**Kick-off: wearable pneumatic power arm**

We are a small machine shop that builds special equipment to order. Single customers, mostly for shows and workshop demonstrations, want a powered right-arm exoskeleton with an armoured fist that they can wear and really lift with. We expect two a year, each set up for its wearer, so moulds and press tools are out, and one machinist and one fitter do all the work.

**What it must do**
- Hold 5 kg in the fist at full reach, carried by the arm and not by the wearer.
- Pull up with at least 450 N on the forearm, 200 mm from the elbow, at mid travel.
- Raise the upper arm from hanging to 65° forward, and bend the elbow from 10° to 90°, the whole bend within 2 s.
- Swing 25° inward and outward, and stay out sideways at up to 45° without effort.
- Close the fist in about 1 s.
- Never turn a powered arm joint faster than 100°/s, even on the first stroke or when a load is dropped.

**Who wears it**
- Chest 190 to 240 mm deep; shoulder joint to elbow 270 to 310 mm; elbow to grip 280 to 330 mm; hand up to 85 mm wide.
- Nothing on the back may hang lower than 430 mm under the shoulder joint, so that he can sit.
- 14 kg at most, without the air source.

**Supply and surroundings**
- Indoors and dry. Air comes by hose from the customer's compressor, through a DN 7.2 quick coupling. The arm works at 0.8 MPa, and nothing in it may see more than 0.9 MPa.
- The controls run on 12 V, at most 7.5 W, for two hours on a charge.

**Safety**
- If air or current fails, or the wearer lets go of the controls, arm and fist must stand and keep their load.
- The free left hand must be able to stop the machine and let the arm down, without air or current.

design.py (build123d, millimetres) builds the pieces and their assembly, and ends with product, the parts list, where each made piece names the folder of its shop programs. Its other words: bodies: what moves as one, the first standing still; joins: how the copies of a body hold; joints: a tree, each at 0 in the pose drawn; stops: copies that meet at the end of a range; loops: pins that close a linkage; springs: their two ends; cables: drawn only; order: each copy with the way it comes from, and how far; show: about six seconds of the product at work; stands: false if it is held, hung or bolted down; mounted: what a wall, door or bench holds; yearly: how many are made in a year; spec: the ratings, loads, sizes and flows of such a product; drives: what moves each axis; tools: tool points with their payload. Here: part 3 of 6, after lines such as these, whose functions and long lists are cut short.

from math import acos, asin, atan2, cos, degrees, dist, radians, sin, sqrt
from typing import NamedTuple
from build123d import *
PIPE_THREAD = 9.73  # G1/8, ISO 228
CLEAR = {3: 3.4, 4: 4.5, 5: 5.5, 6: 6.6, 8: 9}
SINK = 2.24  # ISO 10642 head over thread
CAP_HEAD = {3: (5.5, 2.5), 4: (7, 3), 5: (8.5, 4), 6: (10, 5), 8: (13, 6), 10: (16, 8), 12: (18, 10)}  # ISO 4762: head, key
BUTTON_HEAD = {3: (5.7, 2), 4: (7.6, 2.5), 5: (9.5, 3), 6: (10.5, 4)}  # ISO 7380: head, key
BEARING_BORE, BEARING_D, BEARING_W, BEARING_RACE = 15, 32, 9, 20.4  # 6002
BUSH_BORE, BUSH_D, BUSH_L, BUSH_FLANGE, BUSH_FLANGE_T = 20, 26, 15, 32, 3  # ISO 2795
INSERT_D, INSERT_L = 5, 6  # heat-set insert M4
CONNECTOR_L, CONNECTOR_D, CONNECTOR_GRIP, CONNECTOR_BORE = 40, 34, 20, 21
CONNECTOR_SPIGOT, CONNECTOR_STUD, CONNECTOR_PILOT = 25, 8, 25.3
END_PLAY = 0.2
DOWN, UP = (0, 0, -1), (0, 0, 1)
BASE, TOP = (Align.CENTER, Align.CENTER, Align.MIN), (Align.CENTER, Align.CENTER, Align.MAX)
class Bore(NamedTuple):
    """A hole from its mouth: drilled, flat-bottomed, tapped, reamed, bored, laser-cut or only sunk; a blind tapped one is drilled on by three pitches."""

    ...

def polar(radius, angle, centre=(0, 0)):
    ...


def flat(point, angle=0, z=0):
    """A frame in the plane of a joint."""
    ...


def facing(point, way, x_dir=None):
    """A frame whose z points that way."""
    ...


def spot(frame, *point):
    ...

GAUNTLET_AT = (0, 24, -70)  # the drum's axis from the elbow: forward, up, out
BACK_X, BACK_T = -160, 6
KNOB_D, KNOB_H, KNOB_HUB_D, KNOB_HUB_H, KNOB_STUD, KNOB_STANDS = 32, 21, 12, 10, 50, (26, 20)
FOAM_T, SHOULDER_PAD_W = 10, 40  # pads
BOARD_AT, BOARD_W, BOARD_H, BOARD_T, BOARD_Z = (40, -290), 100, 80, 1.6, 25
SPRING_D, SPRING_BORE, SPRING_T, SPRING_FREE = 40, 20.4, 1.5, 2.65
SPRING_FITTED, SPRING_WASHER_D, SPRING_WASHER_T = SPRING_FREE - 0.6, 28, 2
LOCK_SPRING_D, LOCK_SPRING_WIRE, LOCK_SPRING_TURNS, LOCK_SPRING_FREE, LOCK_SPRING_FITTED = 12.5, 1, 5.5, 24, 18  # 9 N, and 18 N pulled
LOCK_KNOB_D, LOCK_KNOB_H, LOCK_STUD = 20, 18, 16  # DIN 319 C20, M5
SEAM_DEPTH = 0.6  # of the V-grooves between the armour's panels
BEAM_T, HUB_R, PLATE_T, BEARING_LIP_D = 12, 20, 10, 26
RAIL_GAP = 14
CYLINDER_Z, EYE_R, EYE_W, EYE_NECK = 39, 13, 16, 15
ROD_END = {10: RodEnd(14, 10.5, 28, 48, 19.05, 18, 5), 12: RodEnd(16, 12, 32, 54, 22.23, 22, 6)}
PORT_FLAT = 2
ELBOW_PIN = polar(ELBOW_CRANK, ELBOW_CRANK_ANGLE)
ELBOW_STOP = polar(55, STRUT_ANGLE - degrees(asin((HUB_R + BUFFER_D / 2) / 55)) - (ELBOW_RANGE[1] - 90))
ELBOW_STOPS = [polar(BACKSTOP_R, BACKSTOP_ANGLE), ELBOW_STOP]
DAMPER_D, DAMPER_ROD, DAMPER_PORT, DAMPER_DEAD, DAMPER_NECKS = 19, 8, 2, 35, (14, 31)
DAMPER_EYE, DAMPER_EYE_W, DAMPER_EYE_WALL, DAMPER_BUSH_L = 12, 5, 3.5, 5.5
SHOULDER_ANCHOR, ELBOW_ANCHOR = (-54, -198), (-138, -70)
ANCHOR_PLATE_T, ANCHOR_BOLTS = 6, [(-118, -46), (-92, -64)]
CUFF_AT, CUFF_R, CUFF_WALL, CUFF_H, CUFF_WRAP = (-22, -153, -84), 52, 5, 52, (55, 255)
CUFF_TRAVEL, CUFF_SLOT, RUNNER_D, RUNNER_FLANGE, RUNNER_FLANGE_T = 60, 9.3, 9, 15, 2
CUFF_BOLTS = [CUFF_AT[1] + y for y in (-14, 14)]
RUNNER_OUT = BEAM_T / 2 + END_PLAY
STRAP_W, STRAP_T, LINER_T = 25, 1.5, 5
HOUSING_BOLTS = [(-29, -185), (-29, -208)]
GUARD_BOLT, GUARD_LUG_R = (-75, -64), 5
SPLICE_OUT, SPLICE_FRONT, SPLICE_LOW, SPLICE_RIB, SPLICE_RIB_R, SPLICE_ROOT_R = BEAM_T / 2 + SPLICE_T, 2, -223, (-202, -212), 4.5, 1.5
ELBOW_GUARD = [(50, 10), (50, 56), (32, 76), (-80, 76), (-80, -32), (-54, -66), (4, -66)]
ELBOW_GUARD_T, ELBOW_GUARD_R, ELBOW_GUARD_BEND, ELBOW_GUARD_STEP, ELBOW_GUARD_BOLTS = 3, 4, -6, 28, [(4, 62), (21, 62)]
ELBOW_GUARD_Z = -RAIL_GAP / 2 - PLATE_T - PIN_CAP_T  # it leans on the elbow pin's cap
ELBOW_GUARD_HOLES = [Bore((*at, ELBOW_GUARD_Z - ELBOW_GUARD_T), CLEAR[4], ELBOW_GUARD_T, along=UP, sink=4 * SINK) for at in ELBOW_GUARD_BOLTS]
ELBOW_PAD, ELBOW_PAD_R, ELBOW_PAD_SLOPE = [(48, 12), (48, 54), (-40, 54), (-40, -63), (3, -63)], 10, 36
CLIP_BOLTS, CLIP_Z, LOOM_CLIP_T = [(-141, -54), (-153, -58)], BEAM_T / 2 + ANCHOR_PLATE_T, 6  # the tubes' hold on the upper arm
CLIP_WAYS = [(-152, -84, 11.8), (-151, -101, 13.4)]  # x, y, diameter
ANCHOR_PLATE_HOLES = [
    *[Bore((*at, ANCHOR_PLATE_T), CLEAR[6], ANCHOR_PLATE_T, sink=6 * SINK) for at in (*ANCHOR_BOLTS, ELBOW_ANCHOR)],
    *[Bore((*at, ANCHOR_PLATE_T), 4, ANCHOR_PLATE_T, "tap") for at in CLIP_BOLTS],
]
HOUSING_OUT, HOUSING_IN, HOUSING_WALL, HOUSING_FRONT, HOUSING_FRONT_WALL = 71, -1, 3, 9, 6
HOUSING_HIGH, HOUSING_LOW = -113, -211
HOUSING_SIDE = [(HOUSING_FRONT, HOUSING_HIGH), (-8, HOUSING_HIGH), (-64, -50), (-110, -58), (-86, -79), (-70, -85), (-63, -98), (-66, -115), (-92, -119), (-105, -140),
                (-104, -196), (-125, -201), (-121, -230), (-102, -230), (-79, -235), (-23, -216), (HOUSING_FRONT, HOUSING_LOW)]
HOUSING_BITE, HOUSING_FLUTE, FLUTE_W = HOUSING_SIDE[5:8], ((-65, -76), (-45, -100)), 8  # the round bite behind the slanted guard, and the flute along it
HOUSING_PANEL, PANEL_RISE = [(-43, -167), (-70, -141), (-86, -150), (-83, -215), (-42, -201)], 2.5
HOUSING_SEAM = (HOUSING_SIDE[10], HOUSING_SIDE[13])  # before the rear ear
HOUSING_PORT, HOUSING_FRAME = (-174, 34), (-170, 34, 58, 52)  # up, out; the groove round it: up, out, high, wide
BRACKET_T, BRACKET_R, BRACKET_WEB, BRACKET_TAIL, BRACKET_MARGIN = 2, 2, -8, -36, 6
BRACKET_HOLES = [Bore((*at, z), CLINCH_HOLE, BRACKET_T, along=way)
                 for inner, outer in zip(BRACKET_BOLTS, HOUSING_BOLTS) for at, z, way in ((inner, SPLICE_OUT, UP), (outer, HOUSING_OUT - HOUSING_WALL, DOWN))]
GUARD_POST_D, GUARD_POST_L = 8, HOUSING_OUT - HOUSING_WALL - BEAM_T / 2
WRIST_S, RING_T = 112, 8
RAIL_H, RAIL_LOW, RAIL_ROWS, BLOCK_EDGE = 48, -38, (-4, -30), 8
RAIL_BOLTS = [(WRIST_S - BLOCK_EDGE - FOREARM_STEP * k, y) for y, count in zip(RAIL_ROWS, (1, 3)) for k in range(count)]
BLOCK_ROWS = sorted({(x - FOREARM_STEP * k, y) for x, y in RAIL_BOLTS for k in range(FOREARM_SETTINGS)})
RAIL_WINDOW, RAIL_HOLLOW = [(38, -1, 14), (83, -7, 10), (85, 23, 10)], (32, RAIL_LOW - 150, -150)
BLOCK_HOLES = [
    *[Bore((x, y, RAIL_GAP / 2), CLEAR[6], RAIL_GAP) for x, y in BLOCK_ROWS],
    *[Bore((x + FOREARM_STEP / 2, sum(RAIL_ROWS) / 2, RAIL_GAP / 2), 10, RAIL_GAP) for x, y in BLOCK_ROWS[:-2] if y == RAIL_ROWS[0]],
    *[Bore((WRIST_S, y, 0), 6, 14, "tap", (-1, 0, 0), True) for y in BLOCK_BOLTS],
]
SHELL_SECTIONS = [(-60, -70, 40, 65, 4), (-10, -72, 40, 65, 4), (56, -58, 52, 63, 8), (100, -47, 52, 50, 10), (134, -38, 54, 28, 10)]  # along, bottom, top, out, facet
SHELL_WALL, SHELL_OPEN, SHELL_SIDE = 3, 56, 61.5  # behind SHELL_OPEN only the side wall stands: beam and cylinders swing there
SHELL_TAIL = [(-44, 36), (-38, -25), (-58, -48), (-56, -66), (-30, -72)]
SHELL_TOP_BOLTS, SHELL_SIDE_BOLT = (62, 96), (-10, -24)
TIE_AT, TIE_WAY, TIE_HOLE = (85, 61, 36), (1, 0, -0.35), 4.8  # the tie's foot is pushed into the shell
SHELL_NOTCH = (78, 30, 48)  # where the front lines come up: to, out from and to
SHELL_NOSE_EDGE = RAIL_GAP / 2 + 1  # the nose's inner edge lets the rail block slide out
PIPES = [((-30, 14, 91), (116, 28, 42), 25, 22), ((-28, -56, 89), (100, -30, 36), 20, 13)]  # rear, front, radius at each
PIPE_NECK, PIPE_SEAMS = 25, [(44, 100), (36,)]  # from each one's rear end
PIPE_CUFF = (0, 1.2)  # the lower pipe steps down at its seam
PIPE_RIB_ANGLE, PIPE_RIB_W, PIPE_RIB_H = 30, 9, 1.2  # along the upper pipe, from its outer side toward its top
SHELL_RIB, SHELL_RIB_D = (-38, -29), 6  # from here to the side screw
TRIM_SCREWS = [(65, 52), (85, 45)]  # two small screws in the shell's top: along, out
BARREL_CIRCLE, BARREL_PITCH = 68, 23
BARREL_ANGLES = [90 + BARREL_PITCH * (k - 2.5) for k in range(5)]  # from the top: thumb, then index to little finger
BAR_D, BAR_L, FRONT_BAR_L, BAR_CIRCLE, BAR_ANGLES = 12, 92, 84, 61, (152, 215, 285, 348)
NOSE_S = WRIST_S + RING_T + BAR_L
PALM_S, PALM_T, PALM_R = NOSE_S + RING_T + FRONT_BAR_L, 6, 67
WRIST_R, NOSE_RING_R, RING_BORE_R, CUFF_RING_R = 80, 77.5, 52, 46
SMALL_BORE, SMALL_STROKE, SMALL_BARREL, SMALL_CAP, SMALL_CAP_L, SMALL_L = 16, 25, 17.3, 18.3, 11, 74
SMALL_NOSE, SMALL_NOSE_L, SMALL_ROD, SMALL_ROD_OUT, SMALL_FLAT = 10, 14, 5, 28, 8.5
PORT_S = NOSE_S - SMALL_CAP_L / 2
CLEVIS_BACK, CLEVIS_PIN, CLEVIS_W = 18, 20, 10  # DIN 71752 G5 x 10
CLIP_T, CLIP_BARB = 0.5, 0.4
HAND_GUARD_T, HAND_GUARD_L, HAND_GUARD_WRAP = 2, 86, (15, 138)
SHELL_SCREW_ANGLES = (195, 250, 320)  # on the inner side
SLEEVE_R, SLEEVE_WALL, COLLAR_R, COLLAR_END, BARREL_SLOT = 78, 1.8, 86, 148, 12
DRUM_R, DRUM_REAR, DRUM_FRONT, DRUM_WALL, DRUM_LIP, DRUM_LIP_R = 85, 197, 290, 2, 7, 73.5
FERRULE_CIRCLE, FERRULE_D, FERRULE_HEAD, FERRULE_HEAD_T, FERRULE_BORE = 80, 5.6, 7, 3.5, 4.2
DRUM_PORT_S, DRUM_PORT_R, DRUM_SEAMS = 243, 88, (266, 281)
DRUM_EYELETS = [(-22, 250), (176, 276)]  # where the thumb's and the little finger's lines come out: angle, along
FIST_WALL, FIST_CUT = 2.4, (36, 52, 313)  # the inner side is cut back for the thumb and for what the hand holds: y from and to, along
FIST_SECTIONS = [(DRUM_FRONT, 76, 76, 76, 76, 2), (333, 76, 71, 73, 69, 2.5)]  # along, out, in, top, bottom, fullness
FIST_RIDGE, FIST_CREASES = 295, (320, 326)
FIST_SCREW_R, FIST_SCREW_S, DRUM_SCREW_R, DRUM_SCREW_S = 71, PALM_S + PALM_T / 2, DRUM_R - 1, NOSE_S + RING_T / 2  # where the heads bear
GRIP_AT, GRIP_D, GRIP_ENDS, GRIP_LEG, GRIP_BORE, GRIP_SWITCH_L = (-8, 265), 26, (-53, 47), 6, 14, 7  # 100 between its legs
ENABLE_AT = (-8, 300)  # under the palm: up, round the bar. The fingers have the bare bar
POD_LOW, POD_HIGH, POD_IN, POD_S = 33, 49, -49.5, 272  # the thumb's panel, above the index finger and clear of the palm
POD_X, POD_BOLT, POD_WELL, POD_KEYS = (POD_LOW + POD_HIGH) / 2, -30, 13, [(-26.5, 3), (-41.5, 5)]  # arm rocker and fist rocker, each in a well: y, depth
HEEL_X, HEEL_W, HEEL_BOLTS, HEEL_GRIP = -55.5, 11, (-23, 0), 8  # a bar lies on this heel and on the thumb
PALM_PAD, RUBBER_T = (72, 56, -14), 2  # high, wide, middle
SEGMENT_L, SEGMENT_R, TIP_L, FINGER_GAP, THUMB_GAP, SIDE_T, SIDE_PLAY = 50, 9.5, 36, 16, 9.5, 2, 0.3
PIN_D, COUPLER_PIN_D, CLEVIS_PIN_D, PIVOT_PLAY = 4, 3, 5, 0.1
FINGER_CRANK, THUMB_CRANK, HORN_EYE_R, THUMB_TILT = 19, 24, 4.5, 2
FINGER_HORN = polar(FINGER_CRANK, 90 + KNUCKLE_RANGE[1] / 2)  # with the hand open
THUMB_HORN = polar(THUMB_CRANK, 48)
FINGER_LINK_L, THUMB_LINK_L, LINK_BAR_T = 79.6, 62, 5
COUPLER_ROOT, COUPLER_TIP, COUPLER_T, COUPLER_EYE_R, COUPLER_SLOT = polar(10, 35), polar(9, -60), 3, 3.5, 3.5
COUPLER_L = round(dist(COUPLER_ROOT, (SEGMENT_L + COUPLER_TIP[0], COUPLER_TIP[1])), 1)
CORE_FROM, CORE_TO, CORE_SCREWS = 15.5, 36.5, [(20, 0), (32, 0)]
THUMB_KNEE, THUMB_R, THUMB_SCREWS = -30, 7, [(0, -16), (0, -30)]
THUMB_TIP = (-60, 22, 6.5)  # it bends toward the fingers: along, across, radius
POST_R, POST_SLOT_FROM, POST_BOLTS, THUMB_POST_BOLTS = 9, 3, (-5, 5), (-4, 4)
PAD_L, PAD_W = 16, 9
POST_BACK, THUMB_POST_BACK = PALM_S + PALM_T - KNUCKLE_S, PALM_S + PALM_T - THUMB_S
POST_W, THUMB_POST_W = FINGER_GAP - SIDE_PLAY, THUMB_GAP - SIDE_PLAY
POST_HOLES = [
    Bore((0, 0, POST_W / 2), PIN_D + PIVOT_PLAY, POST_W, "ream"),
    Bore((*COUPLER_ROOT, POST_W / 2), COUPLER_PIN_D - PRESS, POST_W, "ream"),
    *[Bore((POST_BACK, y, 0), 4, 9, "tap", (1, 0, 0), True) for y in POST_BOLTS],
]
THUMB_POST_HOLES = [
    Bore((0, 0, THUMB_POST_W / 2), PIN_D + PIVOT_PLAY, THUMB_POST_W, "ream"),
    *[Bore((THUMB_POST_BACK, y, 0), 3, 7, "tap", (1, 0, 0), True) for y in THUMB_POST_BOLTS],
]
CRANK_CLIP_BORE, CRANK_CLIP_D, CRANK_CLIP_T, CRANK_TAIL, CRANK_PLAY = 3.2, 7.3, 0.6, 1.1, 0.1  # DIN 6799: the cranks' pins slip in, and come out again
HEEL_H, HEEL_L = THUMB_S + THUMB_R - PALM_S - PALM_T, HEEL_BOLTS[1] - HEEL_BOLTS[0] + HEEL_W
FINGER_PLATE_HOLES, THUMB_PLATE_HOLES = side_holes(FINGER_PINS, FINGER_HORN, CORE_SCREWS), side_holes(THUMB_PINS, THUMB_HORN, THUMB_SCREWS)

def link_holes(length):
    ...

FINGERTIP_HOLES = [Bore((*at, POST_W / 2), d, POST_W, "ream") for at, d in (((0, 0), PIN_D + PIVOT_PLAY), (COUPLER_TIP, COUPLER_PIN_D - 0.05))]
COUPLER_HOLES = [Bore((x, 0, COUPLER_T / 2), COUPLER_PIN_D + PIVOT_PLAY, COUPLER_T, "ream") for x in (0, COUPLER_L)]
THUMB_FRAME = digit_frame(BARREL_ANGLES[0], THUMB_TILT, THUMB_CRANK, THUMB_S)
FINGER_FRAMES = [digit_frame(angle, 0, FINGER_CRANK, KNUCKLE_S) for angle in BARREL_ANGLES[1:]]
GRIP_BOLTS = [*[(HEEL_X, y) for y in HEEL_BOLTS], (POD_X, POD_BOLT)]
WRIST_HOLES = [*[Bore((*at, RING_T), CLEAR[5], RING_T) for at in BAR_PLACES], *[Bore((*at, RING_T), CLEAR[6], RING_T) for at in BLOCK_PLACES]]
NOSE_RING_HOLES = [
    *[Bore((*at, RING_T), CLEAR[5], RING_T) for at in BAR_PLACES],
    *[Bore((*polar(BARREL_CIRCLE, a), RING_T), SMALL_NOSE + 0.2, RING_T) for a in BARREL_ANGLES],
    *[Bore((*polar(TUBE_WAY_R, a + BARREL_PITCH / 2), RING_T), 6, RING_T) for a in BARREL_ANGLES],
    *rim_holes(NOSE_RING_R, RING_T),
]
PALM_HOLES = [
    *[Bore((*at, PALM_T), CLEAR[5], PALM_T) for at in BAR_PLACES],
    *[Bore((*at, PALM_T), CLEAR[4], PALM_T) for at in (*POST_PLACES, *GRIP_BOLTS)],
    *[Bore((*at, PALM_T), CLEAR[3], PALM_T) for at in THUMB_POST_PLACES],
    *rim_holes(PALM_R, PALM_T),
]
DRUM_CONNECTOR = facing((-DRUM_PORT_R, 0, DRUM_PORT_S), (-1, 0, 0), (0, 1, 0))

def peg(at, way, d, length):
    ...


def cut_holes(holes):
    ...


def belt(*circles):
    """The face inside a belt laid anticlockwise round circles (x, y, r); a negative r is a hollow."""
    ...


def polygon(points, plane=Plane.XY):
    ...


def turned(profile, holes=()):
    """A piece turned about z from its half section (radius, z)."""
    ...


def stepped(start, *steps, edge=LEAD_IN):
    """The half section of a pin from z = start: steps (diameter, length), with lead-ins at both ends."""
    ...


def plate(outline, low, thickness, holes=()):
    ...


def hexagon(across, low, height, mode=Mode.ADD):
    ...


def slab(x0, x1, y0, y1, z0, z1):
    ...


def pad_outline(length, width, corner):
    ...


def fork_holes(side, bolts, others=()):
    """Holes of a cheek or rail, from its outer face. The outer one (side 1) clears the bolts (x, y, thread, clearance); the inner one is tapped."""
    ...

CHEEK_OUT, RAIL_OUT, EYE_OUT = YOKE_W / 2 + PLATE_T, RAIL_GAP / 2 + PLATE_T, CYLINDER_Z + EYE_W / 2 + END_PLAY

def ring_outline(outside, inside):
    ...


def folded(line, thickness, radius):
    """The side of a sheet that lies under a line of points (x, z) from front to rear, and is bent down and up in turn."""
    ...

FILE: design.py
def elbow_guard_outline(stretch=0):
    """stretch: how much longer the blank is than the bent sheet."""
    outline = polygon([(x - stretch * (x < ELBOW_GUARD_BEND), y) for x, y in ELBOW_GUARD])
    return outline.fillet_2d(8, outline.vertices())


def make_elbow_guard():
    front, rear, low = max(ELBOW_GUARD)[0], min(ELBOW_GUARD)[0], ELBOW_GUARD_Z - ELBOW_GUARD_STEP
    side = folded([(front, ELBOW_GUARD_Z), (ELBOW_GUARD_BEND, ELBOW_GUARD_Z), (ELBOW_GUARD_BEND - ELBOW_GUARD_STEP, low), (rear, low)], ELBOW_GUARD_T, ELBOW_GUARD_R)
    with BuildPart() as guard:
        extrude(side, front - rear, both=True)
        extrude(elbow_guard_outline(), front - rear, DOWN, mode=Mode.INTERSECT)
        cut_holes(ELBOW_GUARD_HOLES)
    return guard.part


ELBOW_PAD_BEND = (ELBOW_GUARD_BEND + ELBOW_GUARD_T * (sqrt(2) - 1), ELBOW_GUARD_Z - ELBOW_GUARD_T)


def make_elbow_pad():
    front, rear = max(ELBOW_PAD)[0], min(ELBOW_PAD)[0]
    side = folded([(front, ELBOW_PAD_BEND[1]), ELBOW_PAD_BEND, polar(ELBOW_PAD_SLOPE, 225, ELBOW_PAD_BEND)], LINER_T, ELBOW_PAD_R)
    with BuildPart() as pad:
        extrude(side, front - rear, both=True)
        extrude(polygon(ELBOW_PAD), front - rear, DOWN, mode=Mode.INTERSECT)
    return pad.part


def anchor_plate_outline():
    return belt((*ELBOW_ANCHOR, 10), *[(*at, 9) for at in ANCHOR_BOLTS[::-1]], (*CLIP_BOLTS[1], 6))


def make_anchor_plate():
    return plate(anchor_plate_outline(), 0, ANCHOR_PLATE_T, ANCHOR_PLATE_HOLES)


def make_loom_clip():
    (front, rear), (near, far) = CLIP_BOLTS, [(x, y, d / 2 + 3) for x, y, d in CLIP_WAYS]
    holes = [*[Bore((*at, LOOM_CLIP_T), CLEAR[4], LOOM_CLIP_T) for at in CLIP_BOLTS], *[Bore((x, y, LOOM_CLIP_T), d, LOOM_CLIP_T, sink=d + 2) for x, y, d in CLIP_WAYS]]
    return plate(belt(near, far, (*front, 5), (*rear, 5)), 0, LOOM_CLIP_T, holes)


def pillar(d, length, thread, depth):
    return stepped(0, (d, length)), [Bore((0, 0, z), thread, depth, "tap", way, True) for z, way in ((0, UP), (length, DOWN))]


GUARD_POST, REAR_TIE_BAR, FRONT_TIE_BAR = pillar(GUARD_POST_D, GUARD_POST_L, 4, 10), pillar(BAR_D, BAR_L, 5, 14), pillar(BAR_D, FRONT_BAR_L, 5, 14)


def make_guard_post():
    return turned(*GUARD_POST)


BRACKET_SPAN = (HOUSING_BOLTS[1][1] - BRACKET_MARGIN, HOUSING_BOLTS[0][1] + BRACKET_MARGIN)


def make_housing_bracket():
    with BuildPart() as bracket:
        for inset, mode in ((0, Mode.ADD), (BRACKET_T, Mode.SUBTRACT)):
            bar = slab(BRACKET_TAIL, BRACKET_WEB - inset, *BRACKET_SPAN, SPLICE_OUT + inset, HOUSING_OUT - HOUSING_WALL - inset)
            add(bar.fillet(BRACKET_R + BRACKET_T - inset, bar.edges().filter_by(Axis.Y).group_by(Axis.X)[-1]), mode=mode)
        cut_holes(BRACKET_HOLES)
    return bracket.part


def make_housing():
    front, side = Plane.YZ.offset(HOUSING_FRONT), polygon(HOUSING_SIDE, Plane.XY.offset(HOUSING_OUT))
    with BuildPart() as housing:
        extrude(side.fillet_2d(12, [v for v in side.vertices() if any(dist((v.X, v.Y), corner) < 0.01 for corner in HOUSING_BITE)]), HOUSING_WALL, DOWN)
        extrude(Pos(0, 0, HOUSING_OUT) * belt(*[(*at, FLUTE_W / 2) for at in HOUSING_FLUTE]), SEAM_DEPTH, DOWN, mode=Mode.SUBTRACT)
        extrude(Pos(0, 0, HOUSING_OUT) * belt(*[(*at, SEAM_DEPTH) for at in HOUSING_SEAM]), SEAM_DEPTH, DOWN, mode=Mode.SUBTRACT)
        add(slab(HOUSING_FRONT - HOUSING_FRONT_WALL, HOUSING_FRONT, HOUSING_LOW, HOUSING_HIGH, HOUSING_IN, HOUSING_OUT))
        chamfer(housing.edges().filter_by(Axis.Y).group_by(Axis.X)[-1], 2)
        extrude(polygon(HOUSING_PANEL, Plane.XY.offset(HOUSING_OUT)), PANEL_RISE, UP, taper=45)  # the raised panel
        with BuildSketch(front), Locations(HOUSING_FRAME[:2]):  # the groove round the connector
            Rectangle(*HOUSING_FRAME[2:])
            Rectangle(HOUSING_FRAME[2] - 8, HOUSING_FRAME[3] - 8, mode=Mode.SUBTRACT)
        extrude(amount=-3, mode=Mode.SUBTRACT)
        add(slab(0, HOUSING_FRONT, HOUSING_HIGH - 7, HOUSING_HIGH, CYLINDER_Z - 8, CYLINDER_Z + 8), mode=Mode.SUBTRACT)  # room for the flow control
        add(peg((HOUSING_FRONT, *HOUSING_PORT), (-1, 0, 0), CONNECTOR_PILOT, HOUSING_FRONT_WALL), mode=Mode.SUBTRACT)
        cut_holes([Bore((*at, HOUSING_OUT), CLEAR[4], HOUSING_WALL) for at in (*HOUSING_BOLTS, GUARD_BOLT)])
    return housing.part


def wrap(inside, outside, height, angles):
    """Part of a ring round z."""
    with BuildPart() as ring:
        revolve(polygon([(inside, -height / 2), (outside, -height / 2), (outside, height / 2), (inside, height / 2)], Plane.XZ.rotated((0, 0, angles[0]))), Axis.Z, angles[1] - angles[0])
    return ring.part

CUFF_FRAME = facing(CUFF_AT, (0, -1, 0), (1, 0, 0))  # x forward, y outward, z down
CUFF_FOOT = -CUFF_AT[2] - RUNNER_OUT
CUFF_RUNNER = stepped(-RUNNER_OUT, (RUNNER_D, 2 * RUNNER_OUT), (RUNNER_FLANGE, RUNNER_FLANGE_T), edge=0.3), [Bore((0, 0, RUNNER_OUT + RUNNER_FLANGE_T), CLEAR[4], 2 * RUNNER_OUT + RUNNER_FLANGE_T)]


def make_arm_cuff():
    shell, tunnel = wrap(CUFF_R, CUFF_R + CUFF_WALL, CUFF_H, CUFF_WRAP), wrap(CUFF_R + CUFF_WALL, CUFF_R + CUFF_WALL + 2 * STRAP_T, STRAP_W + 1, CUFF_WRAP)
    half = CUFF_BOLTS[1] - CUFF_AT[1] + 6
    with BuildPart() as cuff:
        add(shell)
        add(slab(-11, 11, CUFF_R + 1, CUFF_FOOT, -half, half))  # its foot slides on the beam; the strap passes through it
        add(tunnel, mode=Mode.SUBTRACT)
        add([peg((0, CUFF_FOOT, CUFF_AT[1] - y), (0, -1, 0), INSERT_D, INSERT_L + 2) for y in CUFF_BOLTS], mode=Mode.SUBTRACT)
    return cuff.part


def make_cuff_runner():
    return turned(*CUFF_RUNNER)


def make_cuff_liner():
    return wrap(CUFF_R - LINER_T, CUFF_R, CUFF_H, CUFF_WRAP)


def make_cuff_strap():
    return wrap(CUFF_R + CUFF_WALL, CUFF_R + CUFF_WALL + STRAP_T, STRAP_W, (0, 360))


# ---------------------------------------------------------------- forearm


def rail_holes(side):
    """The front stop's screw is sunk, to pass under the splice's foot."""
    holes = fork_holes(side, [(*at, 6, CLEAR[6]) for at in (*RAIL_BOLTS, *ELBOW_STOPS)], [(*ELBOW_PIN, 12.2, "drill"), *[(*SHELL_SIDE_BOLT, 4, "tap")] * (side > 0)])
    holes = [hole._replace(sink=6 * SINK) if hole.at == (*ELBOW_STOP, PLATE_T) else hole for hole in holes]
    return holes + [Bore((x, RAIL_H, PLATE_T / 2), 4, 8, "tap", (0, -1, 0), True) for x in SHELL_TOP_BOLTS if side > 0 and x > 0]


def rail_outline():
    nose = WRIST_S - END_PLAY - 6
    with BuildSketch() as outline:
        add(belt((*ELBOW_PIN, 14), RAIL_HOLLOW, (nose, RAIL_LOW + 6, 6), (nose, RAIL_H - 6, 6), (ELBOW_STOP[0] + 4, RAIL_H - 14, 14), (0, 0, 26)))
        add(belt(*RAIL_WINDOW), mode=Mode.SUBTRACT)
    return outline.face()


def make_outer_rail():
    return plate(rail_outline(), 0, PLATE_T, rail_holes(1))


def make_inner_rail():
    return plate(rail_outline(), -PLATE_T, PLATE_T, rail_holes(-1))


def rail_block_outline():
    """Its tail passes under the beam's hub."""
    upper, lower = [min(at for at in BLOCK_ROWS if at[1] == y) for y in RAIL_ROWS]
    return belt((*lower, lower[1] - RAIL_LOW), (WRIST_S, RAIL_LOW, 0), (WRIST_S, RAIL_H, 0), (WRIST_S - 16, RAIL_H - 6, 6), (ELBOW_STOP[0] + 10, ELBOW_STOP[1], -28), (*upper, 7), (0, 0, -HUB_R - 1.5))


def make_rail_block():
    with BuildPart() as block:
        extrude(rail_block_outline(), RAIL_GAP / 2, both=True)
        cut_holes(BLOCK_HOLES)
    return block.part


def seam(radius, along):
    """A V-groove in a half section."""
    return [(radius, along - SEAM_DEPTH), (radius - SEAM_DEPTH, along), (radius, along + SEAM_DEPTH)]


def shell_body(wall):
    wires = []
    for s, bottom, top, out, facet in SHELL_SECTIONS:
        bottom, top, out, low = bottom + wall, top - wall, out - wall, -wall
        wires.append(Wire.make_polygon([(s, y, z) for y, z in ((bottom, low), (bottom, out - facet), (bottom + facet, out), (top - facet, out), (top, out - facet), (top, low))]))
    return Solid.make_loft(wires, ruled=True)


def pipe_rib(rear, front, wide, narrow):
    """A flat-topped rib from a pipe's neck to its nose; both ends run out into the skin."""
    way, length = (Vector(front) - Vector(rear)).normalized(), dist(rear, front)
    frame = facing(rear, way, Vector(UP) - way * way.Z) * Rot(0, 0, -PIPE_RIB_ANGLE)
    stations = [(6, wide - 1), (12, wide + PIPE_RIB_H), (PIPE_NECK, wide + PIPE_RIB_H), (length, narrow + PIPE_RIB_H), (length + 10, narrow - 9)]
    section = [(-5, -PIPE_RIB_W / 2 - 3), (0, -PIPE_RIB_W / 2), (0, PIPE_RIB_W / 2), (-5, PIPE_RIB_W / 2 + 3)]
    return frame * Solid.make_loft([Wire.make_polygon([(r + x, y, s) for x, y in section]) for s, r in stations], ruled=True)


def make_forearm_shell():
    room, top = shell_body(SHELL_WALL), SHELL_SECTIONS[2][2]
    with BuildPart() as shell:
        add(shell_body(0))
        extrude(polygon([(-70, -80), (-70, 60), (SHELL_TAIL[0][0], 60), *SHELL_TAIL, (SHELL_TAIL[-1][0], -80)]), 70, UP, mode=Mode.SUBTRACT)
        add(peg((*SHELL_RIB, SHELL_SECTIONS[0][3]), Vector(SHELL_SIDE_BOLT) - Vector(SHELL_RIB), SHELL_RIB_D, dist(SHELL_RIB, SHELL_SIDE_BOLT) - SHELL_RIB_D))
        for (rear, front, wide, narrow), seams, cuff in zip(PIPES, PIPE_SEAMS, PIPE_CUFF):
            length = dist(rear, front)
            axis = Plane(origin=rear, z_dir=Vector(front) - Vector(rear))
            grooves = [point for s in seams for point in seam(wide + (narrow - wide) * (s - PIPE_NECK) / (length - PIPE_NECK), s)]
            neck = [(r + cuff, s) for r, s in ((wide - 3, 0), (wide, 3), (wide, PIPE_NECK), grooves[0])]
            skin = [(0, 0), *neck, *grooves[1:], (narrow, length), (narrow - 9, length + 12), (0, length + 12)]
            add(axis * Solid.revolve(polygon(skin, Plane.XZ), 360, Axis.Z))
        add(pipe_rib(*PIPES[0]))
        add(room & slab(-70, WRIST_S + 16, -80, 60, -5, 70), mode=Mode.SUBTRACT)
        for rear, front, wide, narrow in PIPES:
            length = dist(rear, front)
            axis = Plane(origin=rear, z_dir=Vector(front) - Vector(rear))
            bore = [(0, 0), (CONNECTOR_PILOT / 2, 0), (CONNECTOR_PILOT / 2, 12), (wide - 4, 24), (narrow - 3, length - 8), (0, length - 8)]
            add(axis * Solid.revolve(polygon(bore, Plane.XZ), 360, Axis.Z), mode=Mode.SUBTRACT)
        add(slab(-70, SHELL_OPEN, -52, 60, -5, SHELL_SIDE), mode=Mode.SUBTRACT)
        add(slab(-70, SHELL_TAIL[-1][0], -80, 0, -5, SHELL_SIDE), mode=Mode.SUBTRACT)
        add(slab(SHELL_OPEN - 1, SHELL_NOTCH[0], top - 5, top + 1, *SHELL_NOTCH[1:]), mode=Mode.SUBTRACT)
        add(peg((WRIST_S - 0.5, *GAUNTLET_AT[1:]), (1, 0, 0), 2 * COLLAR_R + 1, 40), mode=Mode.SUBTRACT)  # the nose lies over the collar
        add(slab(WRIST_S, SHELL_SECTIONS[-1][0] + 1, -80, GAUNTLET_AT[1], -5, SHELL_NOSE_EDGE), mode=Mode.SUBTRACT)
        add(peg((*SHELL_SIDE_BOLT, RAIL_OUT), UP, 9, SHELL_SIDE + 1.5 - RAIL_OUT))
        add(peg((*SHELL_SIDE_BOLT, RAIL_OUT), UP, CLEAR[4], 52), mode=Mode.SUBTRACT)
        add(peg((*SHELL_SIDE_BOLT, SHELL_SECTIONS[0][3]), UP, 8.4, 30), mode=Mode.SUBTRACT)
        add(peg(TIE_AT, (0, -1, 0), TIE_HOLE, 15), mode=Mode.SUBTRACT)
        for x, z in TRIM_SCREWS:
            add(peg((x, top, z), (0, -1, 0), 6, 8))
            add(peg((x, top, z), (0, -1, 0), 1.7, 8), mode=Mode.SUBTRACT)
        for x in SHELL_TOP_BOLTS:
            add(peg((x, RAIL_H, RAIL_OUT - PLATE_T / 2), (0, 1, 0), 10, top - RAIL_H))
            add(peg((x, RAIL_H, RAIL_OUT - PLATE_T / 2), (0, 1, 0), CLEAR[4], top - RAIL_H), mode=Mode.SUBTRACT)
    return shell.part


# ---------------------------------------------------------------- gauntlet


def make_wrist_ring():
    return plate(ring_outline(WRIST_R, RING_BORE_R), 0, RING_T, WRIST_HOLES)


def make_wrist_cuff():
    return plate(ring_outline(RING_BORE_R, CUFF_RING_R), 0, FOAM_T)


def make_cylinder_ring():
    return plate(ring_outline(NOSE_RING_R, RING_BORE_R), 0, RING_T, NOSE_RING_HOLES)


def make_hand_guard():
    """Keeps the wearer's knuckles from the clevises and links."""
    return wrap(RING_BORE_R - 0.05 - HAND_GUARD_T, RING_BORE_R - 0.05, HAND_GUARD_L, HAND_GUARD_WRAP)


def make_rear_tie_bar():
    return turned(*REAR_TIE_BAR)


def make_front_tie_bar():
    return turned(*FRONT_TIE_BAR)


def palm_outline():
    with BuildSketch() as outline:
        Circle(PALM_R)
        for angle in BARREL_ANGLES[1:]:  # ways for the fingers' links
            with Locations(polar(BARREL_CIRCLE, angle)), Locations((0, 6)):
                SlotOverall(30, 8, rotation=90, mode=Mode.SUBTRACT)
        with Locations(flat(polar(BARREL_CIRCLE, BARREL_ANGLES[0]), THUMB_TILT)), Locations((3, 0)):  # the thumb's crank swings in here
            RectangleRounded(THUMB_GAP + 15, 30, 2, mode=Mode.SUBTRACT)
        with Locations((-PALM_R - 2, 17)):  # the fingers' lines come out here
            RectangleRounded(18, 18, 3, mode=Mode.SUBTRACT)
    return outline.face()


def make_palm_plate():
    return plate(palm_outline(), 0, PALM_T, PALM_HOLES)


def make_palm_pad():
    return plate(pad_outline(*PALM_PAD[:2], 10), 0, RUBBER_T)


def make_palm_heel():
    with BuildPart() as heel:
        extrude(pad_outline(HEEL_W, HEEL_L, 4), HEEL_H, UP)
        with GridLocations(0, HEEL_BOLTS[1] - HEEL_BOLTS[0], 1, 2):
            Cylinder(CLEAR[4] / 2, HEEL_H, align=BASE, mode=Mode.SUBTRACT)
            with Locations((0, 0, HEEL_GRIP)):
                Cylinder(3.8, HEEL_H, align=BASE, mode=Mode.SUBTRACT)
    return heel.part


def make_heel_pad():
    return plate(pad_outline(HEEL_W, HEEL_L, 4), 0, RUBBER_T)


def radial(angle, radius, along):
    """A frame on the gauntlet's round, z outward."""
    return facing((*polar(radius, angle), along), (*polar(1, angle), 0), UP)


def make_barrel_sleeve():
    seat, bore, hollow = WRIST_S + RING_T, SLEEVE_R - SLEEVE_WALL, COLLAR_R - SLEEVE_WALL
    section = [(WRIST_R + 0.3, WRIST_S), (COLLAR_R - 3, WRIST_S), (COLLAR_R, seat + 4), (COLLAR_R, COLLAR_END - 14), (SLEEVE_R, COLLAR_END), (SLEEVE_R, NOSE_S), (bore, NOSE_S),
               (bore, COLLAR_END), (hollow, COLLAR_END - 15), (hollow, seat + 3), (NOSE_RING_R, seat + 3), (NOSE_RING_R, seat), (WRIST_R + 0.3, seat)]
    with BuildPart() as sleeve:
        revolve(polygon(section, Plane.XZ), Axis.Z)
        for angle in BARREL_ANGLES:
            add(peg((*polar(BARREL_CIRCLE, angle), seat + 8), UP, SMALL_CAP + 1, BAR_L), mode=Mode.SUBTRACT)
            with BuildSketch(Plane(radial(angle, BARREL_CIRCLE, NOSE_S))):  # the barrel shows through this slot
                SlotOverall(2 * (NOSE_S - COLLAR_END + 1), BARREL_SLOT)
            extrude(amount=COLLAR_R - BARREL_CIRCLE, mode=Mode.SUBTRACT)
    return sleeve.part


def make_drum():
    seat, inside, lip = SLEEVE_R + 0.3, DRUM_R - DRUM_WALL, DRUM_FRONT - DRUM_LIP
    seams = [point for s in DRUM_SEAMS for point in seam(DRUM_R, s)]
    section = [(seat, DRUM_REAR), (DRUM_R - 1.5, DRUM_REAR), (DRUM_R, DRUM_REAR + 1.5), *seams, (DRUM_R, DRUM_FRONT - 0.6), (DRUM_R - 0.6, DRUM_FRONT), (DRUM_LIP_R, DRUM_FRONT), (DRUM_LIP_R, lip),
               (inside, lip), (inside, NOSE_S + RING_T + 6), (seat, NOSE_S + RING_T + 1)]
    with BuildPart() as drum:
        revolve(polygon(section, Plane.XZ), Axis.Z)
        with Locations(DRUM_CONNECTOR):
            Cylinder(CONNECTOR_D / 2 + 3, CONNECTOR_STUD, align=TOP)
            Cylinder(CONNECTOR_PILOT / 2, 2 * CONNECTOR_STUD, align=TOP, mode=Mode.SUBTRACT)
        with Locations(*[radial(angle, DRUM_R, PORT_S) for angle in BARREL_ANGLES]):
            Cylinder(5.6, 20, mode=Mode.SUBTRACT)
        with Locations(*[radial(angle, DRUM_SCREW_R, DRUM_SCREW_S) for angle in SHELL_SCREW_ANGLES]):
            Cylinder(3.5, 2, align=BASE, mode=Mode.SUBTRACT)
            Cylinder(3.4, DRUM_SCREW_R - NOSE_RING_R - 0.1, align=TOP)
            Cylinder(CLEAR[3] / 2, 20, mode=Mode.SUBTRACT)
        with Locations(*[radial(angle, DRUM_R, along) for angle, along in DRUM_EYELETS]):
            Cylinder(5.5, 10, mode=Mode.SUBTRACT)
        with Locations(*[(*polar(FERRULE_CIRCLE, angle), lip) for angle in BARREL_ANGLES]):
            Cylinder(FERRULE_D / 2 + 0.05, DRUM_LIP, align=BASE, mode=Mode.SUBTRACT)
    return drum.part


FERRULE = stepped(1 - DRUM_LIP, (FERRULE_D, DRUM_LIP - 1), (FERRULE_HEAD, FERRULE_HEAD_T), edge=0.2), [Bore((0, 0, FERRULE_HEAD_T), FERRULE_BORE, DRUM_LIP - 1 + FERRULE_HEAD_T, sink=FERRULE_D)]


def make_ferrule():
    return turned(*FERRULE)


def fist_section(along, wall):
    share = (along - FIST_SECTIONS[0][0]) / (FIST_SECTIONS[1][0] - FIST_SECTIONS[0][0])
    _, out, inward, top, bottom, fullness = [a + (b - a) * share for a, b in zip(*FIST_SECTIONS)]
    points = []
    for angle in range(0, 360, 10):
        x, y = polar(1, angle)
        points.append((*polar((abs(x / (top if x > 0 else bottom)) ** fullness + abs(y / (out if y > 0 else inward)) ** fullness) ** (-1 / fullness) - wall, angle), along))
    return Wire([Edge.make_spline([Vector(p) for p in points], periodic=True, parameters=list(range(37)))])


def make_fist_cover():
    rear, front = FIST_SECTIONS[0][0], FIST_SECTIONS[1][0]
    creases = [(s, -proud) for crease in FIST_CREASES for proud, s in seam(0.7, crease)]
    with BuildPart() as cover:
        add(Solid.make_loft([fist_section(*at) for at in ((rear, 0), (FIST_RIDGE, 0), (FIST_RIDGE + 0.8, 0.7), *creases, (front, 0.6))], ruled=True))
        room = Solid.make_loft([fist_section(*at) for at in ((rear - 1, FIST_WALL), (front + 1, FIST_WALL))], ruled=True)
        add(room.cut(*[radial(angle, PALM_R + 0.1, FIST_SCREW_S) * peg((0, 0, 0), UP, 9, 15) for angle in SHELL_SCREW_ANGLES]), mode=Mode.SUBTRACT)  # leaves three bosses
        with Locations(*[radial(angle, FIST_SCREW_R, FIST_SCREW_S) for angle in SHELL_SCREW_ANGLES]):
            Cylinder(3.2, 12, align=BASE, mode=Mode.SUBTRACT)
            Cylinder(CLEAR[3] / 2, 12, mode=Mode.SUBTRACT)
        near, far, back = FIST_CUT
        extrude(polygon([(-90, back), (near, back), (far, front + 1), (-90, front + 1)], Plane.YZ), 90, both=True, mode=Mode.SUBTRACT)
        add(THUMB_FRAME * slab(-THUMB_R - 1, 20, -80, 4, -25, 35), mode=Mode.SUBTRACT)  # room for the thumb
        add(THUMB_FRAME * slab(-13, 20, 14, THUMB_CRANK + 6, -THUMB_GAP / 2 - SIDE_T - 3, 0), mode=Mode.SUBTRACT)
        for frame, side in ((FINGER_FRAMES[0], -1), (FINGER_FRAMES[-1], 1)):  # and for the outer fingers' cranks
            add(frame * slab(-17, 0, 10, FINGER_CRANK + 6, *sorted((0, side * (FINGER_GAP / 2 + SIDE_T + 2)))), mode=Mode.SUBTRACT)
    return cover.part


ROCKER_SEATS = [facing((POD_X, y, POD_S + depth), DOWN, (1, 0, 0)) for y, depth in POD_KEYS]
ENABLE_SEAT = facing((ENABLE_AT[0], *polar(GRIP_D / 2 - 1.5, ENABLE_AT[1], GRIP_AT)), (0, *polar(1, ENABLE_AT[1])), (1, 0, 0))
POD_ROOM = POD_S + POD_KEYS[1][1] + GRIP_SWITCH_L - 1


def make_grip():
    (y, z), (low, high) = GRIP_AT, GRIP_ENDS
    with BuildPart() as grip:
        add(peg((low, y, z), (1, 0, 0), GRIP_D, high - low))
        for x, (near, far) in ((low - GRIP_LEG, HEEL_BOLTS), (high, (y - 12, y + 9))):
            extrude(Plane.YZ.offset(x) * belt((y, z, GRIP_D / 2 + 1), (far, PALM_S, 0), (near, PALM_S, 0)), GRIP_LEG, (1, 0, 0))
        extrude(Pos(HEEL_X, sum(HEEL_BOLTS) / 2, PALM_S) * pad_outline(HEEL_W, HEEL_L, 5), INSERT_L + 4, DOWN)  # the lower leg's foot
        extrude(Pos(0, 0, POD_S) * belt((POD_X, POD_IN + POD_HIGH - POD_X, POD_HIGH - POD_X), (POD_HIGH, y, 0), (POD_LOW, y, 0)), PALM_S - POD_S, UP)
        add([peg((*at, PALM_S), DOWN, INSERT_D, INSERT_L + 2) for at in GRIP_BOLTS], mode=Mode.SUBTRACT)
        add(peg((low - GRIP_LEG, y, z), (1, 0, 0), GRIP_BORE, high - low + GRIP_LEG), mode=Mode.SUBTRACT)  # for the wires
        add(peg((POD_X, y, z), (0, -2, 5), 7, 22), mode=Mode.SUBTRACT)
        add(slab(POD_X - 4.5, POD_X + 4.5, POD_IN + 4, y - 3, POD_ROOM, POD_ROOM + 9), mode=Mode.SUBTRACT)
        with Locations(ENABLE_SEAT, *ROCKER_SEATS):
            Cylinder(POD_WELL / 2, POD_KEYS[1][1], align=BASE, mode=Mode.SUBTRACT)
            Cylinder(3.55, GRIP_SWITCH_L + 2, align=TOP, mode=Mode.SUBTRACT)
    return grip.part


# ---------------------------------------------------------------- digits


def post_outline():
    return belt((POST_BACK, -POST_R, 0), (0, 0, POST_R), (*COUPLER_ROOT, 4.2), (POST_BACK, POST_R, 0))


def make_knuckle_post():
    with BuildPart() as post:
        extrude(post_outline(), POST_W / 2, both=True)
        add(slab(POST_SLOT_FROM, 20, -20, 20, -COUPLER_SLOT / 2, COUPLER_SLOT / 2), mode=Mode.SUBTRACT)
        cut_holes(POST_HOLES)
    return post.part


def thumb_post_outline():
    return belt((THUMB_POST_BACK, -THUMB_R, 0), (0, 0, THUMB_R), (THUMB_POST_BACK, THUMB_R, 0))


def make_thumb_post():
    return plate(thumb_post_outline(), -THUMB_POST_W / 2, THUMB_POST_W, THUMB_POST_HOLES)


def finger_plate_outline():
    return belt((0, 0, SEGMENT_R), (SEGMENT_L, 0, SEGMENT_R), (6, SEGMENT_R + 8, -8), (*FINGER_HORN, HORN_EYE_R))


def make_finger_plate():
    return plate(finger_plate_outline(), 0, SIDE_T, FINGER_PLATE_HOLES)


def thumb_plate_outline():
    return belt((0, THUMB_KNEE, THUMB_R), (THUMB_R + 20, -8, -20), (*THUMB_HORN, HORN_EYE_R), (0, 0, THUMB_R))


def make_thumb_plate():
    return plate(thumb_plate_outline(), 0, SIDE_T, THUMB_PLATE_HOLES)


def make_thumb_core():
    half, root, knee = THUMB_GAP / 2, -THUMB_R - 2, THUMB_KNEE - THUMB_R - 1
    with BuildPart() as core:
        extrude(Plane.YZ * belt((root, -half, 0), (root, half, 0), (knee, half + 4, -4), THUMB_TIP, (knee - 2, 12 - half, 12)), THUMB_R, both=True)
        cut_holes([Bore((*at, half), 1.7, THUMB_GAP) for at in THUMB_SCREWS])
    return core.part


def make_finger_core():
    roof, half = SEGMENT_R + 0.2, FINGER_GAP / 2 + SIDE_T
    with BuildPart() as core:
        add(slab(CORE_FROM, CORE_TO, -SEGMENT_R, roof, -FINGER_GAP / 2, FINGER_GAP / 2))
        back = [(CORE_FROM - 2, 0), (SEGMENT_L - 8, 0), (SEGMENT_L - 8, 0.9), (SEGMENT_L - 15, 3), (CORE_FROM + 3, 3), (CORE_FROM - 2, 0.9)]
        extrude(polygon([(x, roof + y) for x, y in back]), half, both=True)  # armour over the back
        chamfer(core.edges().filter_by(Axis.X).group_by(Axis.Y)[-1], 2)
        extrude(polygon([(CORE_FROM - 1, -roof), (CORE_TO + 1, -roof), (CORE_TO + 1, 3), (CORE_FROM - 1, SEGMENT_R - 0.2)]), 2, both=True, mode=Mode.SUBTRACT)  # the coupler swings here
        cut_holes([Bore((*at, FINGER_GAP / 2), 1.7, FINGER_GAP) for at in CORE_SCREWS])
    return core.part


def make_fingertip():
    heel, half = SEGMENT_R - 0.5, FINGER_GAP / 2 + SIDE_T
    with BuildPart() as tip:
        extrude(belt((0, 0, heel), (*COUPLER_TIP, 4), (13, -14, -5), (TIP_L - 6, -3, 6), (16, 0, heel)), POST_W / 2, both=True)
        extrude(belt((SEGMENT_R + 3, -7, 2), (TIP_L - 6, -3, 6), (16, 0, heel), (SEGMENT_R + 3, 7, 2)), half, both=True)
        extrude(polygon([(-15, 5), (10.5, -3.5), (10.5, -15), (-15, -15)]), COUPLER_SLOT / 2 + 0.2, both=True, mode=Mode.SUBTRACT)  # the coupler swings here
        cut_holes(FINGERTIP_HOLES)
    return tip.part


def link_outline(length, radius):
    return belt((0, 0, radius), (length, 0, radius))


def make_finger_link():
    return plate(link_outline(FINGER_LINK_L, HORN_EYE_R), -LINK_BAR_T / 2, LINK_BAR_T, link_holes(FINGER_LINK_L))


def make_thumb_link():
    return plate(link_outline(THUMB_LINK_L, HORN_EYE_R), -LINK_BAR_T / 2, LINK_BAR_T, link_holes(THUMB_LINK_L))


def make_coupler():
    return plate(link_outline(COUPLER_L, COUPLER_EYE_R), -COUPLER_T / 2, COUPLER_T, COUPLER_HOLES)


def make_grip_pad():
    return plate(pad_outline(PAD_L, PAD_W, 2), 0, RUBBER_T)


# ---------------------------------------------------------------- standard parts


def screw(d, length, head, key, socket):
    """head: its half section from the shank up to the axis; key and socket: the hexagon in it."""
    with BuildPart() as part:
        revolve(polygon([(0, -length), (0.38 * d, -length), (d / 2, 0.12 * d - length), *head], Plane.XZ), Axis.Z)
        hexagon(key, head[-1][1] - socket, socket, Mode.SUBTRACT)
    return part.part


def make_socket_screw(d, length):  # ISO 4762
    head, key = CAP_HEAD[d]
    return screw(d, length, [(d / 2, 0), (head / 2, 0), (head / 2, 0.9 * d), (head / 2 - 0.08 * d, d), (0, d)], key, 0.55 * d)


def make_button_screw(d, length):  # ISO 7380
    head, key = BUTTON_HEAD[d]
    dome = [(head / 2, 0.08 * d), (0.455 * head, 0.22 * d), (0.38 * head, 0.38 * d), (0.6 * key + 0.1, 0.55 * d), (0, 0.55 * d)]
    return screw(d, length, [(d / 2, 0), (head / 2, 0), *dome], key, 0.35 * d)


def make_countersunk_screw(d, length):  # ISO 10642
    return screw(d, length, [(d / 2, (1 - SINK) * d / 2), (SINK * d / 2, 0), (0, 0)], CAP_HEAD[d][1] * 0.8, 0.44 * d)


def make_tapping_screw(d, length):  # ISO 7049
    head, high = 1.9 * d, 0.83 * d
    with BuildPart() as part:
        revolve(polygon([(0, -length), (0.1 * d, -length), (d / 2, 0.8 * d - length), (d / 2, 0), (head / 2, 0), (head / 2, 0.58 * high), (head / 3, high), (0, high)], Plane.XZ), Axis.Z)
        with Locations((0, 0, high)), PolarLocations(0, 2, angular_range=180):
            Box(head / 2, d / 5, high, mode=Mode.SUBTRACT)
    return part.part


def make_dowel(d, length):  # ISO 2338
    return turned(stepped(0, (d, length), edge=0.1 * d))


def make_stud(d, length):
    return turned(stepped(-length, (d, length), edge=0.12 * d))


def sleeve(bore, low, *steps):
    """A ring of steps (diameter, length) from z = low."""
    with BuildPart() as ring:
        for d, length in steps:
            add(peg((0, 0, low), UP, d, length))
            low += length
        Cylinder(bore / 2, 200, mode=Mode.SUBTRACT)
    return ring.part


def make_nut(d, across, height, collar=0):
    with BuildPart() as nut:
        hexagon(across, 0, height)
        bevel = 0.1 * across
        revolve(polygon([(0, 0), (across / 2, 0), (0.6 * across, 0.7 * bevel), (0.6 * across, height - 0.7 * bevel), (across / 2, height), (0, height)], Plane.XZ), Axis.Z, mode=Mode.INTERSECT)
        if collar:
            add(peg((0, 0, height), UP, 0.92 * across, collar))
        Cylinder(d / 2, 100, mode=Mode.SUBTRACT)
    return nut.part


def make_set_screw(d, length):  # ISO 4026
    return screw(d, length, [(d / 2, 0), (0, 0)], d / 2, 0.4 * d)


def make_disc_spring():
    rise = SPRING_FITTED - SPRING_T
    return turned([(SPRING_BORE / 2, 0), (SPRING_D / 2, rise), (SPRING_D / 2, SPRING_FITTED), (SPRING_BORE / 2, SPRING_T)])


def make_lock_spring():
    """As fitted, with its ends ground."""
    coil = Edge.make_helix(LOCK_SPRING_FITTED / LOCK_SPRING_TURNS, LOCK_SPRING_FITTED, LOCK_SPRING_D / 2)
    with BuildPart() as spring:
        with BuildSketch(Plane(origin=coil @ 0, z_dir=coil % 0)):
            Circle(LOCK_SPRING_WIRE / 2)
        sweep(path=coil, is_frenet=True)
        Box(2 * LOCK_SPRING_D, 2 * LOCK_SPRING_D, LOCK_SPRING_FITTED, align=BASE, mode=Mode.INTERSECT)
    return spring.part


def make_lock_knob():
    with BuildPart() as knob:
        with Locations((0, 0, LOCK_KNOB_H - LOCK_KNOB_D / 2)):
            Sphere(LOCK_KNOB_D / 2)
        Cylinder(LOCK_KNOB_D, LOCK_KNOB_D, align=TOP, mode=Mode.SUBTRACT)
        cut_holes([Bore((0, 0, 0), 5, LOCK_STUD / 2 + 2, along=UP)])
    return knob.part


def make_crank_pin(gap):
    """Headed and grooved, from the middle between a digit's plates; its head is at +z."""
    half = gap / 2 + SIDE_T
    return turned(stepped(-half - CRANK_PLAY - CRANK_CLIP_T - CRANK_TAIL, (PIN_D, CRANK_TAIL), (CRANK_CLIP_BORE, CRANK_CLIP_T), (PIN_D, 2 * half + CRANK_PLAY), (6, 1), edge=0.4))


def make_crank_clip():
    """Open toward -x."""
    ring = sleeve(CRANK_CLIP_BORE, -CRANK_CLIP_T, (CRANK_CLIP_D, CRANK_CLIP_T))
    with BuildPart() as clip:
        add(ring)
        extrude(polygon([(0, -1.35), (0, 1.35), (-1.2, 1.35), (-4, 2.2), (-4, -2.2), (-1.2, -1.35)]), CRANK_CLIP_T, DOWN, mode=Mode.SUBTRACT)
    return clip.part

def make_insert():
    return sleeve(4, -INSERT_L, (INSERT_D, INSERT_L))


def make_bush():
    return sleeve(BUSH_BORE, BUSH_FLANGE_T - BUSH_L, (BUSH_D, BUSH_L - BUSH_FLANGE_T), (BUSH_FLANGE, BUSH_FLANGE_T))


def make_inner_ring():
    return sleeve(BEARING_BORE, 0, (BEARING_RACE, BEARING_W))


def make_outer_ring():
    return sleeve(BEARING_RACE + 0.6, 0, (BEARING_D, BEARING_W))


def make_standoff():
    with BuildPart() as standoff:
        hexagon(5.5, 0, BOARD_Z)
        Cylinder(1.5, BACK_T, align=TOP)
        add(peg((0, 0, BOARD_Z), DOWN, 3, 8), mode=Mode.SUBTRACT)
    return standoff.part


def make_star_knob():  # DIN 6336
    with BuildPart() as knob:
        with BuildSketch(Plane.XY.offset(KNOB_HUB_H)) as star:
            Circle(KNOB_D / 2)
            with PolarLocations(KNOB_D * 0.56, 7):
                Circle(KNOB_D * 0.15, mode=Mode.SUBTRACT)
            fillet(star.vertices(), 2)
        extrude(amount=KNOB_H - KNOB_HUB_H)
        with Locations((0, 0, KNOB_H - KNOB_D * 0.9)):
            Sphere(KNOB_D * 0.9, mode=Mode.INTERSECT)
        extrude(Pos(0, 0, KNOB_H) * ring_outline(KNOB_D / 3, KNOB_D / 3 - 1), 3, DOWN, mode=Mode.SUBTRACT)  # round its cap
        Cylinder(KNOB_HUB_D / 2, KNOB_HUB_H, align=BASE)
        Cylinder(3, KNOB_STUD, align=TOP)
    return knob.part


# ---------------------------------------------------------------- cylinders, fittings and valves


def along_x(x, d, length, y=0):
    return peg((x, y, 0), (1, 0, 0), d, length)


def port_seat(size, x):
    """On a big cylinder's port: z out of it, x along the eye's pin."""
    return facing((x, PORT_FLAT - size.cap / 2, 0), (0, -1, 0), UP)


def make_barrel(size):
    front = EYE_NECK + size.body + size.stroke
    with BuildPart() as barrel:
        extrude(belt((0, 0, EYE_R), (EYE_NECK + 1, -EYE_R, 0), (EYE_NECK + 1, EYE_R, 0)), EYE_W / 2, both=True)
        Cylinder(size.thread / 2, EYE_W, mode=Mode.SUBTRACT)
        for x in (EYE_NECK, front - size.cap_length):
            cap = along_x(x, size.cap, size.cap_length)
            add(cap.chamfer(1, None, cap.edges().filter_by(GeomType.CIRCLE)))
        add(along_x(EYE_NECK + size.cap_length - 1, size.barrel, front - EYE_NECK - 2 * size.cap_length + 2))
        add(along_x(front, size.nose, size.nose_length))
        add(along_x(EYE_NECK + size.cap_length, size.bore, front - EYE_NECK - 2 * size.cap_length), mode=Mode.SUBTRACT)
        add(along_x(front - size.cap_length, size.rod + 0.1, size.cap_length + size.nose_length), mode=Mode.SUBTRACT)
        for x, inward in zip(size.ports, (1, -1)):
            add(port_seat(size, x) * slab(-12, 12, -8, 8, 0, 5), mode=Mode.SUBTRACT)
            add(port_seat(size, x) * peg((0, 0, 0), DOWN, PIPE_THREAD, 8), mode=Mode.SUBTRACT)
            add(peg(spot(port_seat(size, x), 0, 0, -7), (inward, 0, 0), 3, size.cap_length), mode=Mode.SUBTRACT)
    return barrel.part


def make_piston_rod(size):
    rear, end = EYE_NECK + size.cap_length, ROD_END[size.thread]
    with BuildPart() as rod:
        add(along_x(rear, size.bore - 0.1, size.body - 2 * size.cap_length))
        add(along_x(rear, size.rod, size.rod_tip - rear))
        add(along_x(size.rod_tip - end.screwed_in - 2, size.thread, 2 * end.screwed_in), mode=Mode.SUBTRACT)
    return rod.part


def make_rod_end(size):
    end = ROD_END[size.thread]
    with BuildPart() as eye:
        Cylinder(end.head / 2, end.eye_w)
        chamfer(eye.edges().filter_by(GeomType.CIRCLE), 1.2)
        add(along_x(-end.reach, size.thread, end.reach - end.head / 2 + 2.5))
        Sphere(end.ball / 2 + 0.03, mode=Mode.SUBTRACT)
    return eye.part


def make_rod_end_ball(size):
    end = ROD_END[size.thread]
    with BuildPart() as ball:
        Sphere(end.ball / 2)
        Box(end.head, end.head, end.ball_w, mode=Mode.INTERSECT)
        Cylinder(size.thread / 2, end.ball_w, mode=Mode.SUBTRACT)
    return ball.part


def damper_eye(x, bore, neck):
    """A flat eye at x, with its neck that far along x."""
    with BuildSketch() as eye:
        with Locations((x, 0)):
            Circle(bore / 2 + DAMPER_EYE_WALL)
            with Locations((neck / 2, 0)):
                Rectangle(abs(neck), DAMPER_ROD + 2)
            Circle((bore + PIVOT_PLAY) / 2, mode=Mode.SUBTRACT)
    return eye.sketch


def make_damper_tube(size):
    start, length, eye = DAMPER_NECKS[0], size.stroke + DAMPER_DEAD, damper_eye(0, DAMPER_EYE, DAMPER_NECKS[0])
    with BuildPart() as tube:
        add(along_x(start, DAMPER_D, length))
        fillet(tube.edges().filter_by(GeomType.CIRCLE), 1.5)
        extrude(eye, DAMPER_EYE_W / 2, both=True)
        add([along_x(start + 15, d, reach) for d, reach in ((DAMPER_D - 2.5, size.stroke + 8), (DAMPER_ROD + 0.1, length))], mode=Mode.SUBTRACT)
    return tube.part


def make_damper_rod(size):
    start, neck = DAMPER_NECKS[0] + 15, DAMPER_NECKS[1] - 1
    eye = damper_eye(size.closed, size.rod_eye, -neck)
    with BuildPart() as rod:
        add([along_x(start, DAMPER_D - 2.6, 8), along_x(start, DAMPER_ROD, size.closed - neck - start)])
        add([along_x(start, DAMPER_PORT, 8, side * (DAMPER_ROD / 2 + DAMPER_PORT)) for side in (-1, 1)], mode=Mode.SUBTRACT)
        extrude(eye, DAMPER_EYE_W / 2, both=True)
    return rod.part


def make_small_barrel():
    """z from its front face, x toward its front port."""
    room = SMALL_L - 2 * SMALL_CAP_L
    with BuildPart() as barrel:
        add(sleeve(1.8, -SMALL_L, (SMALL_CAP, SMALL_CAP_L), (SMALL_BARREL, room), (SMALL_CAP, SMALL_CAP_L), (SMALL_NOSE, SMALL_NOSE_L)))
        add(peg((0, 0, -SMALL_CAP_L), DOWN, SMALL_BORE, room), mode=Mode.SUBTRACT)
        add(peg((0, 0, -SMALL_CAP_L), UP, SMALL_ROD + 0.1, SMALL_L), mode=Mode.SUBTRACT)
        add(slab(SMALL_FLAT, SMALL_CAP, -SMALL_CAP, SMALL_CAP, -SMALL_CAP_L, 0), mode=Mode.SUBTRACT)
        add(peg((SMALL_FLAT, 0, -SMALL_CAP_L / 2), (-1, 0, 0), 5, 5), mode=Mode.SUBTRACT)
        add(peg((4.4, 0, -SMALL_CAP_L / 2), DOWN, 1.5, SMALL_CAP_L), mode=Mode.SUBTRACT)
        add(peg((0, 0, -SMALL_L), UP, 5, 5), mode=Mode.SUBTRACT)
    return barrel.part


def make_small_rod():
    rear, piston = SMALL_CAP_L - SMALL_L, SMALL_L - 2 * SMALL_CAP_L - SMALL_STROKE
    return turned(stepped(rear, (SMALL_BORE - 0.1, piston), (SMALL_ROD, SMALL_ROD_OUT - rear - piston)))


def make_clevis():
    """x along the rod from its pin, z along the pin."""
    with BuildPart() as clevis:
        extrude(belt((1, 0, CLEVIS_W / 2), (-CLEVIS_PIN, CLEVIS_W / 2, 0), (-CLEVIS_PIN, -CLEVIS_W / 2, 0)), CLEVIS_W / 2, both=True)
        Box(CLEVIS_PIN - 1, 2 * CLEVIS_W, LINK_BAR_T + 0.2, mode=Mode.SUBTRACT)
        Cylinder(CLEVIS_PIN_D / 2, CLEVIS_W, mode=Mode.SUBTRACT)
        add(along_x(-CLEVIS_PIN, SMALL_ROD, CLEVIS_PIN), mode=Mode.SUBTRACT)
    return clevis.part


def make_clevis_pin():
    """The bolt, with the leaf that runs back and clips round the clevis's neck."""
    half, skin = CLEVIS_W / 2 + 0.05, CLEVIS_W / 2 + CLIP_T
    jaw = [(skin, skin), (skin, -half - 1), (half, -half - 1), (half - CLIP_BARB, -half - 0.2), (half - CLIP_BARB, -half), (half, -half), (half, CLEVIS_W / 2)]
    with BuildPart() as bolt:
        add(Pos(0, 0, -CLEVIS_W / 2 - 1) * make_dowel(CLEVIS_PIN_D, CLEVIS_W + 2.5))
        extrude(Pos(0, 0, CLEVIS_W / 2) * belt((0, 0, 4), (5 - CLEVIS_PIN, 0, 3)), CLIP_T, UP)
        extrude(polygon([*jaw, *[(-y, z) for y, z in jaw[::-1]]], Plane.YZ.offset(2 - CLEVIS_PIN)), CLEVIS_W / 2)
    return bolt.part
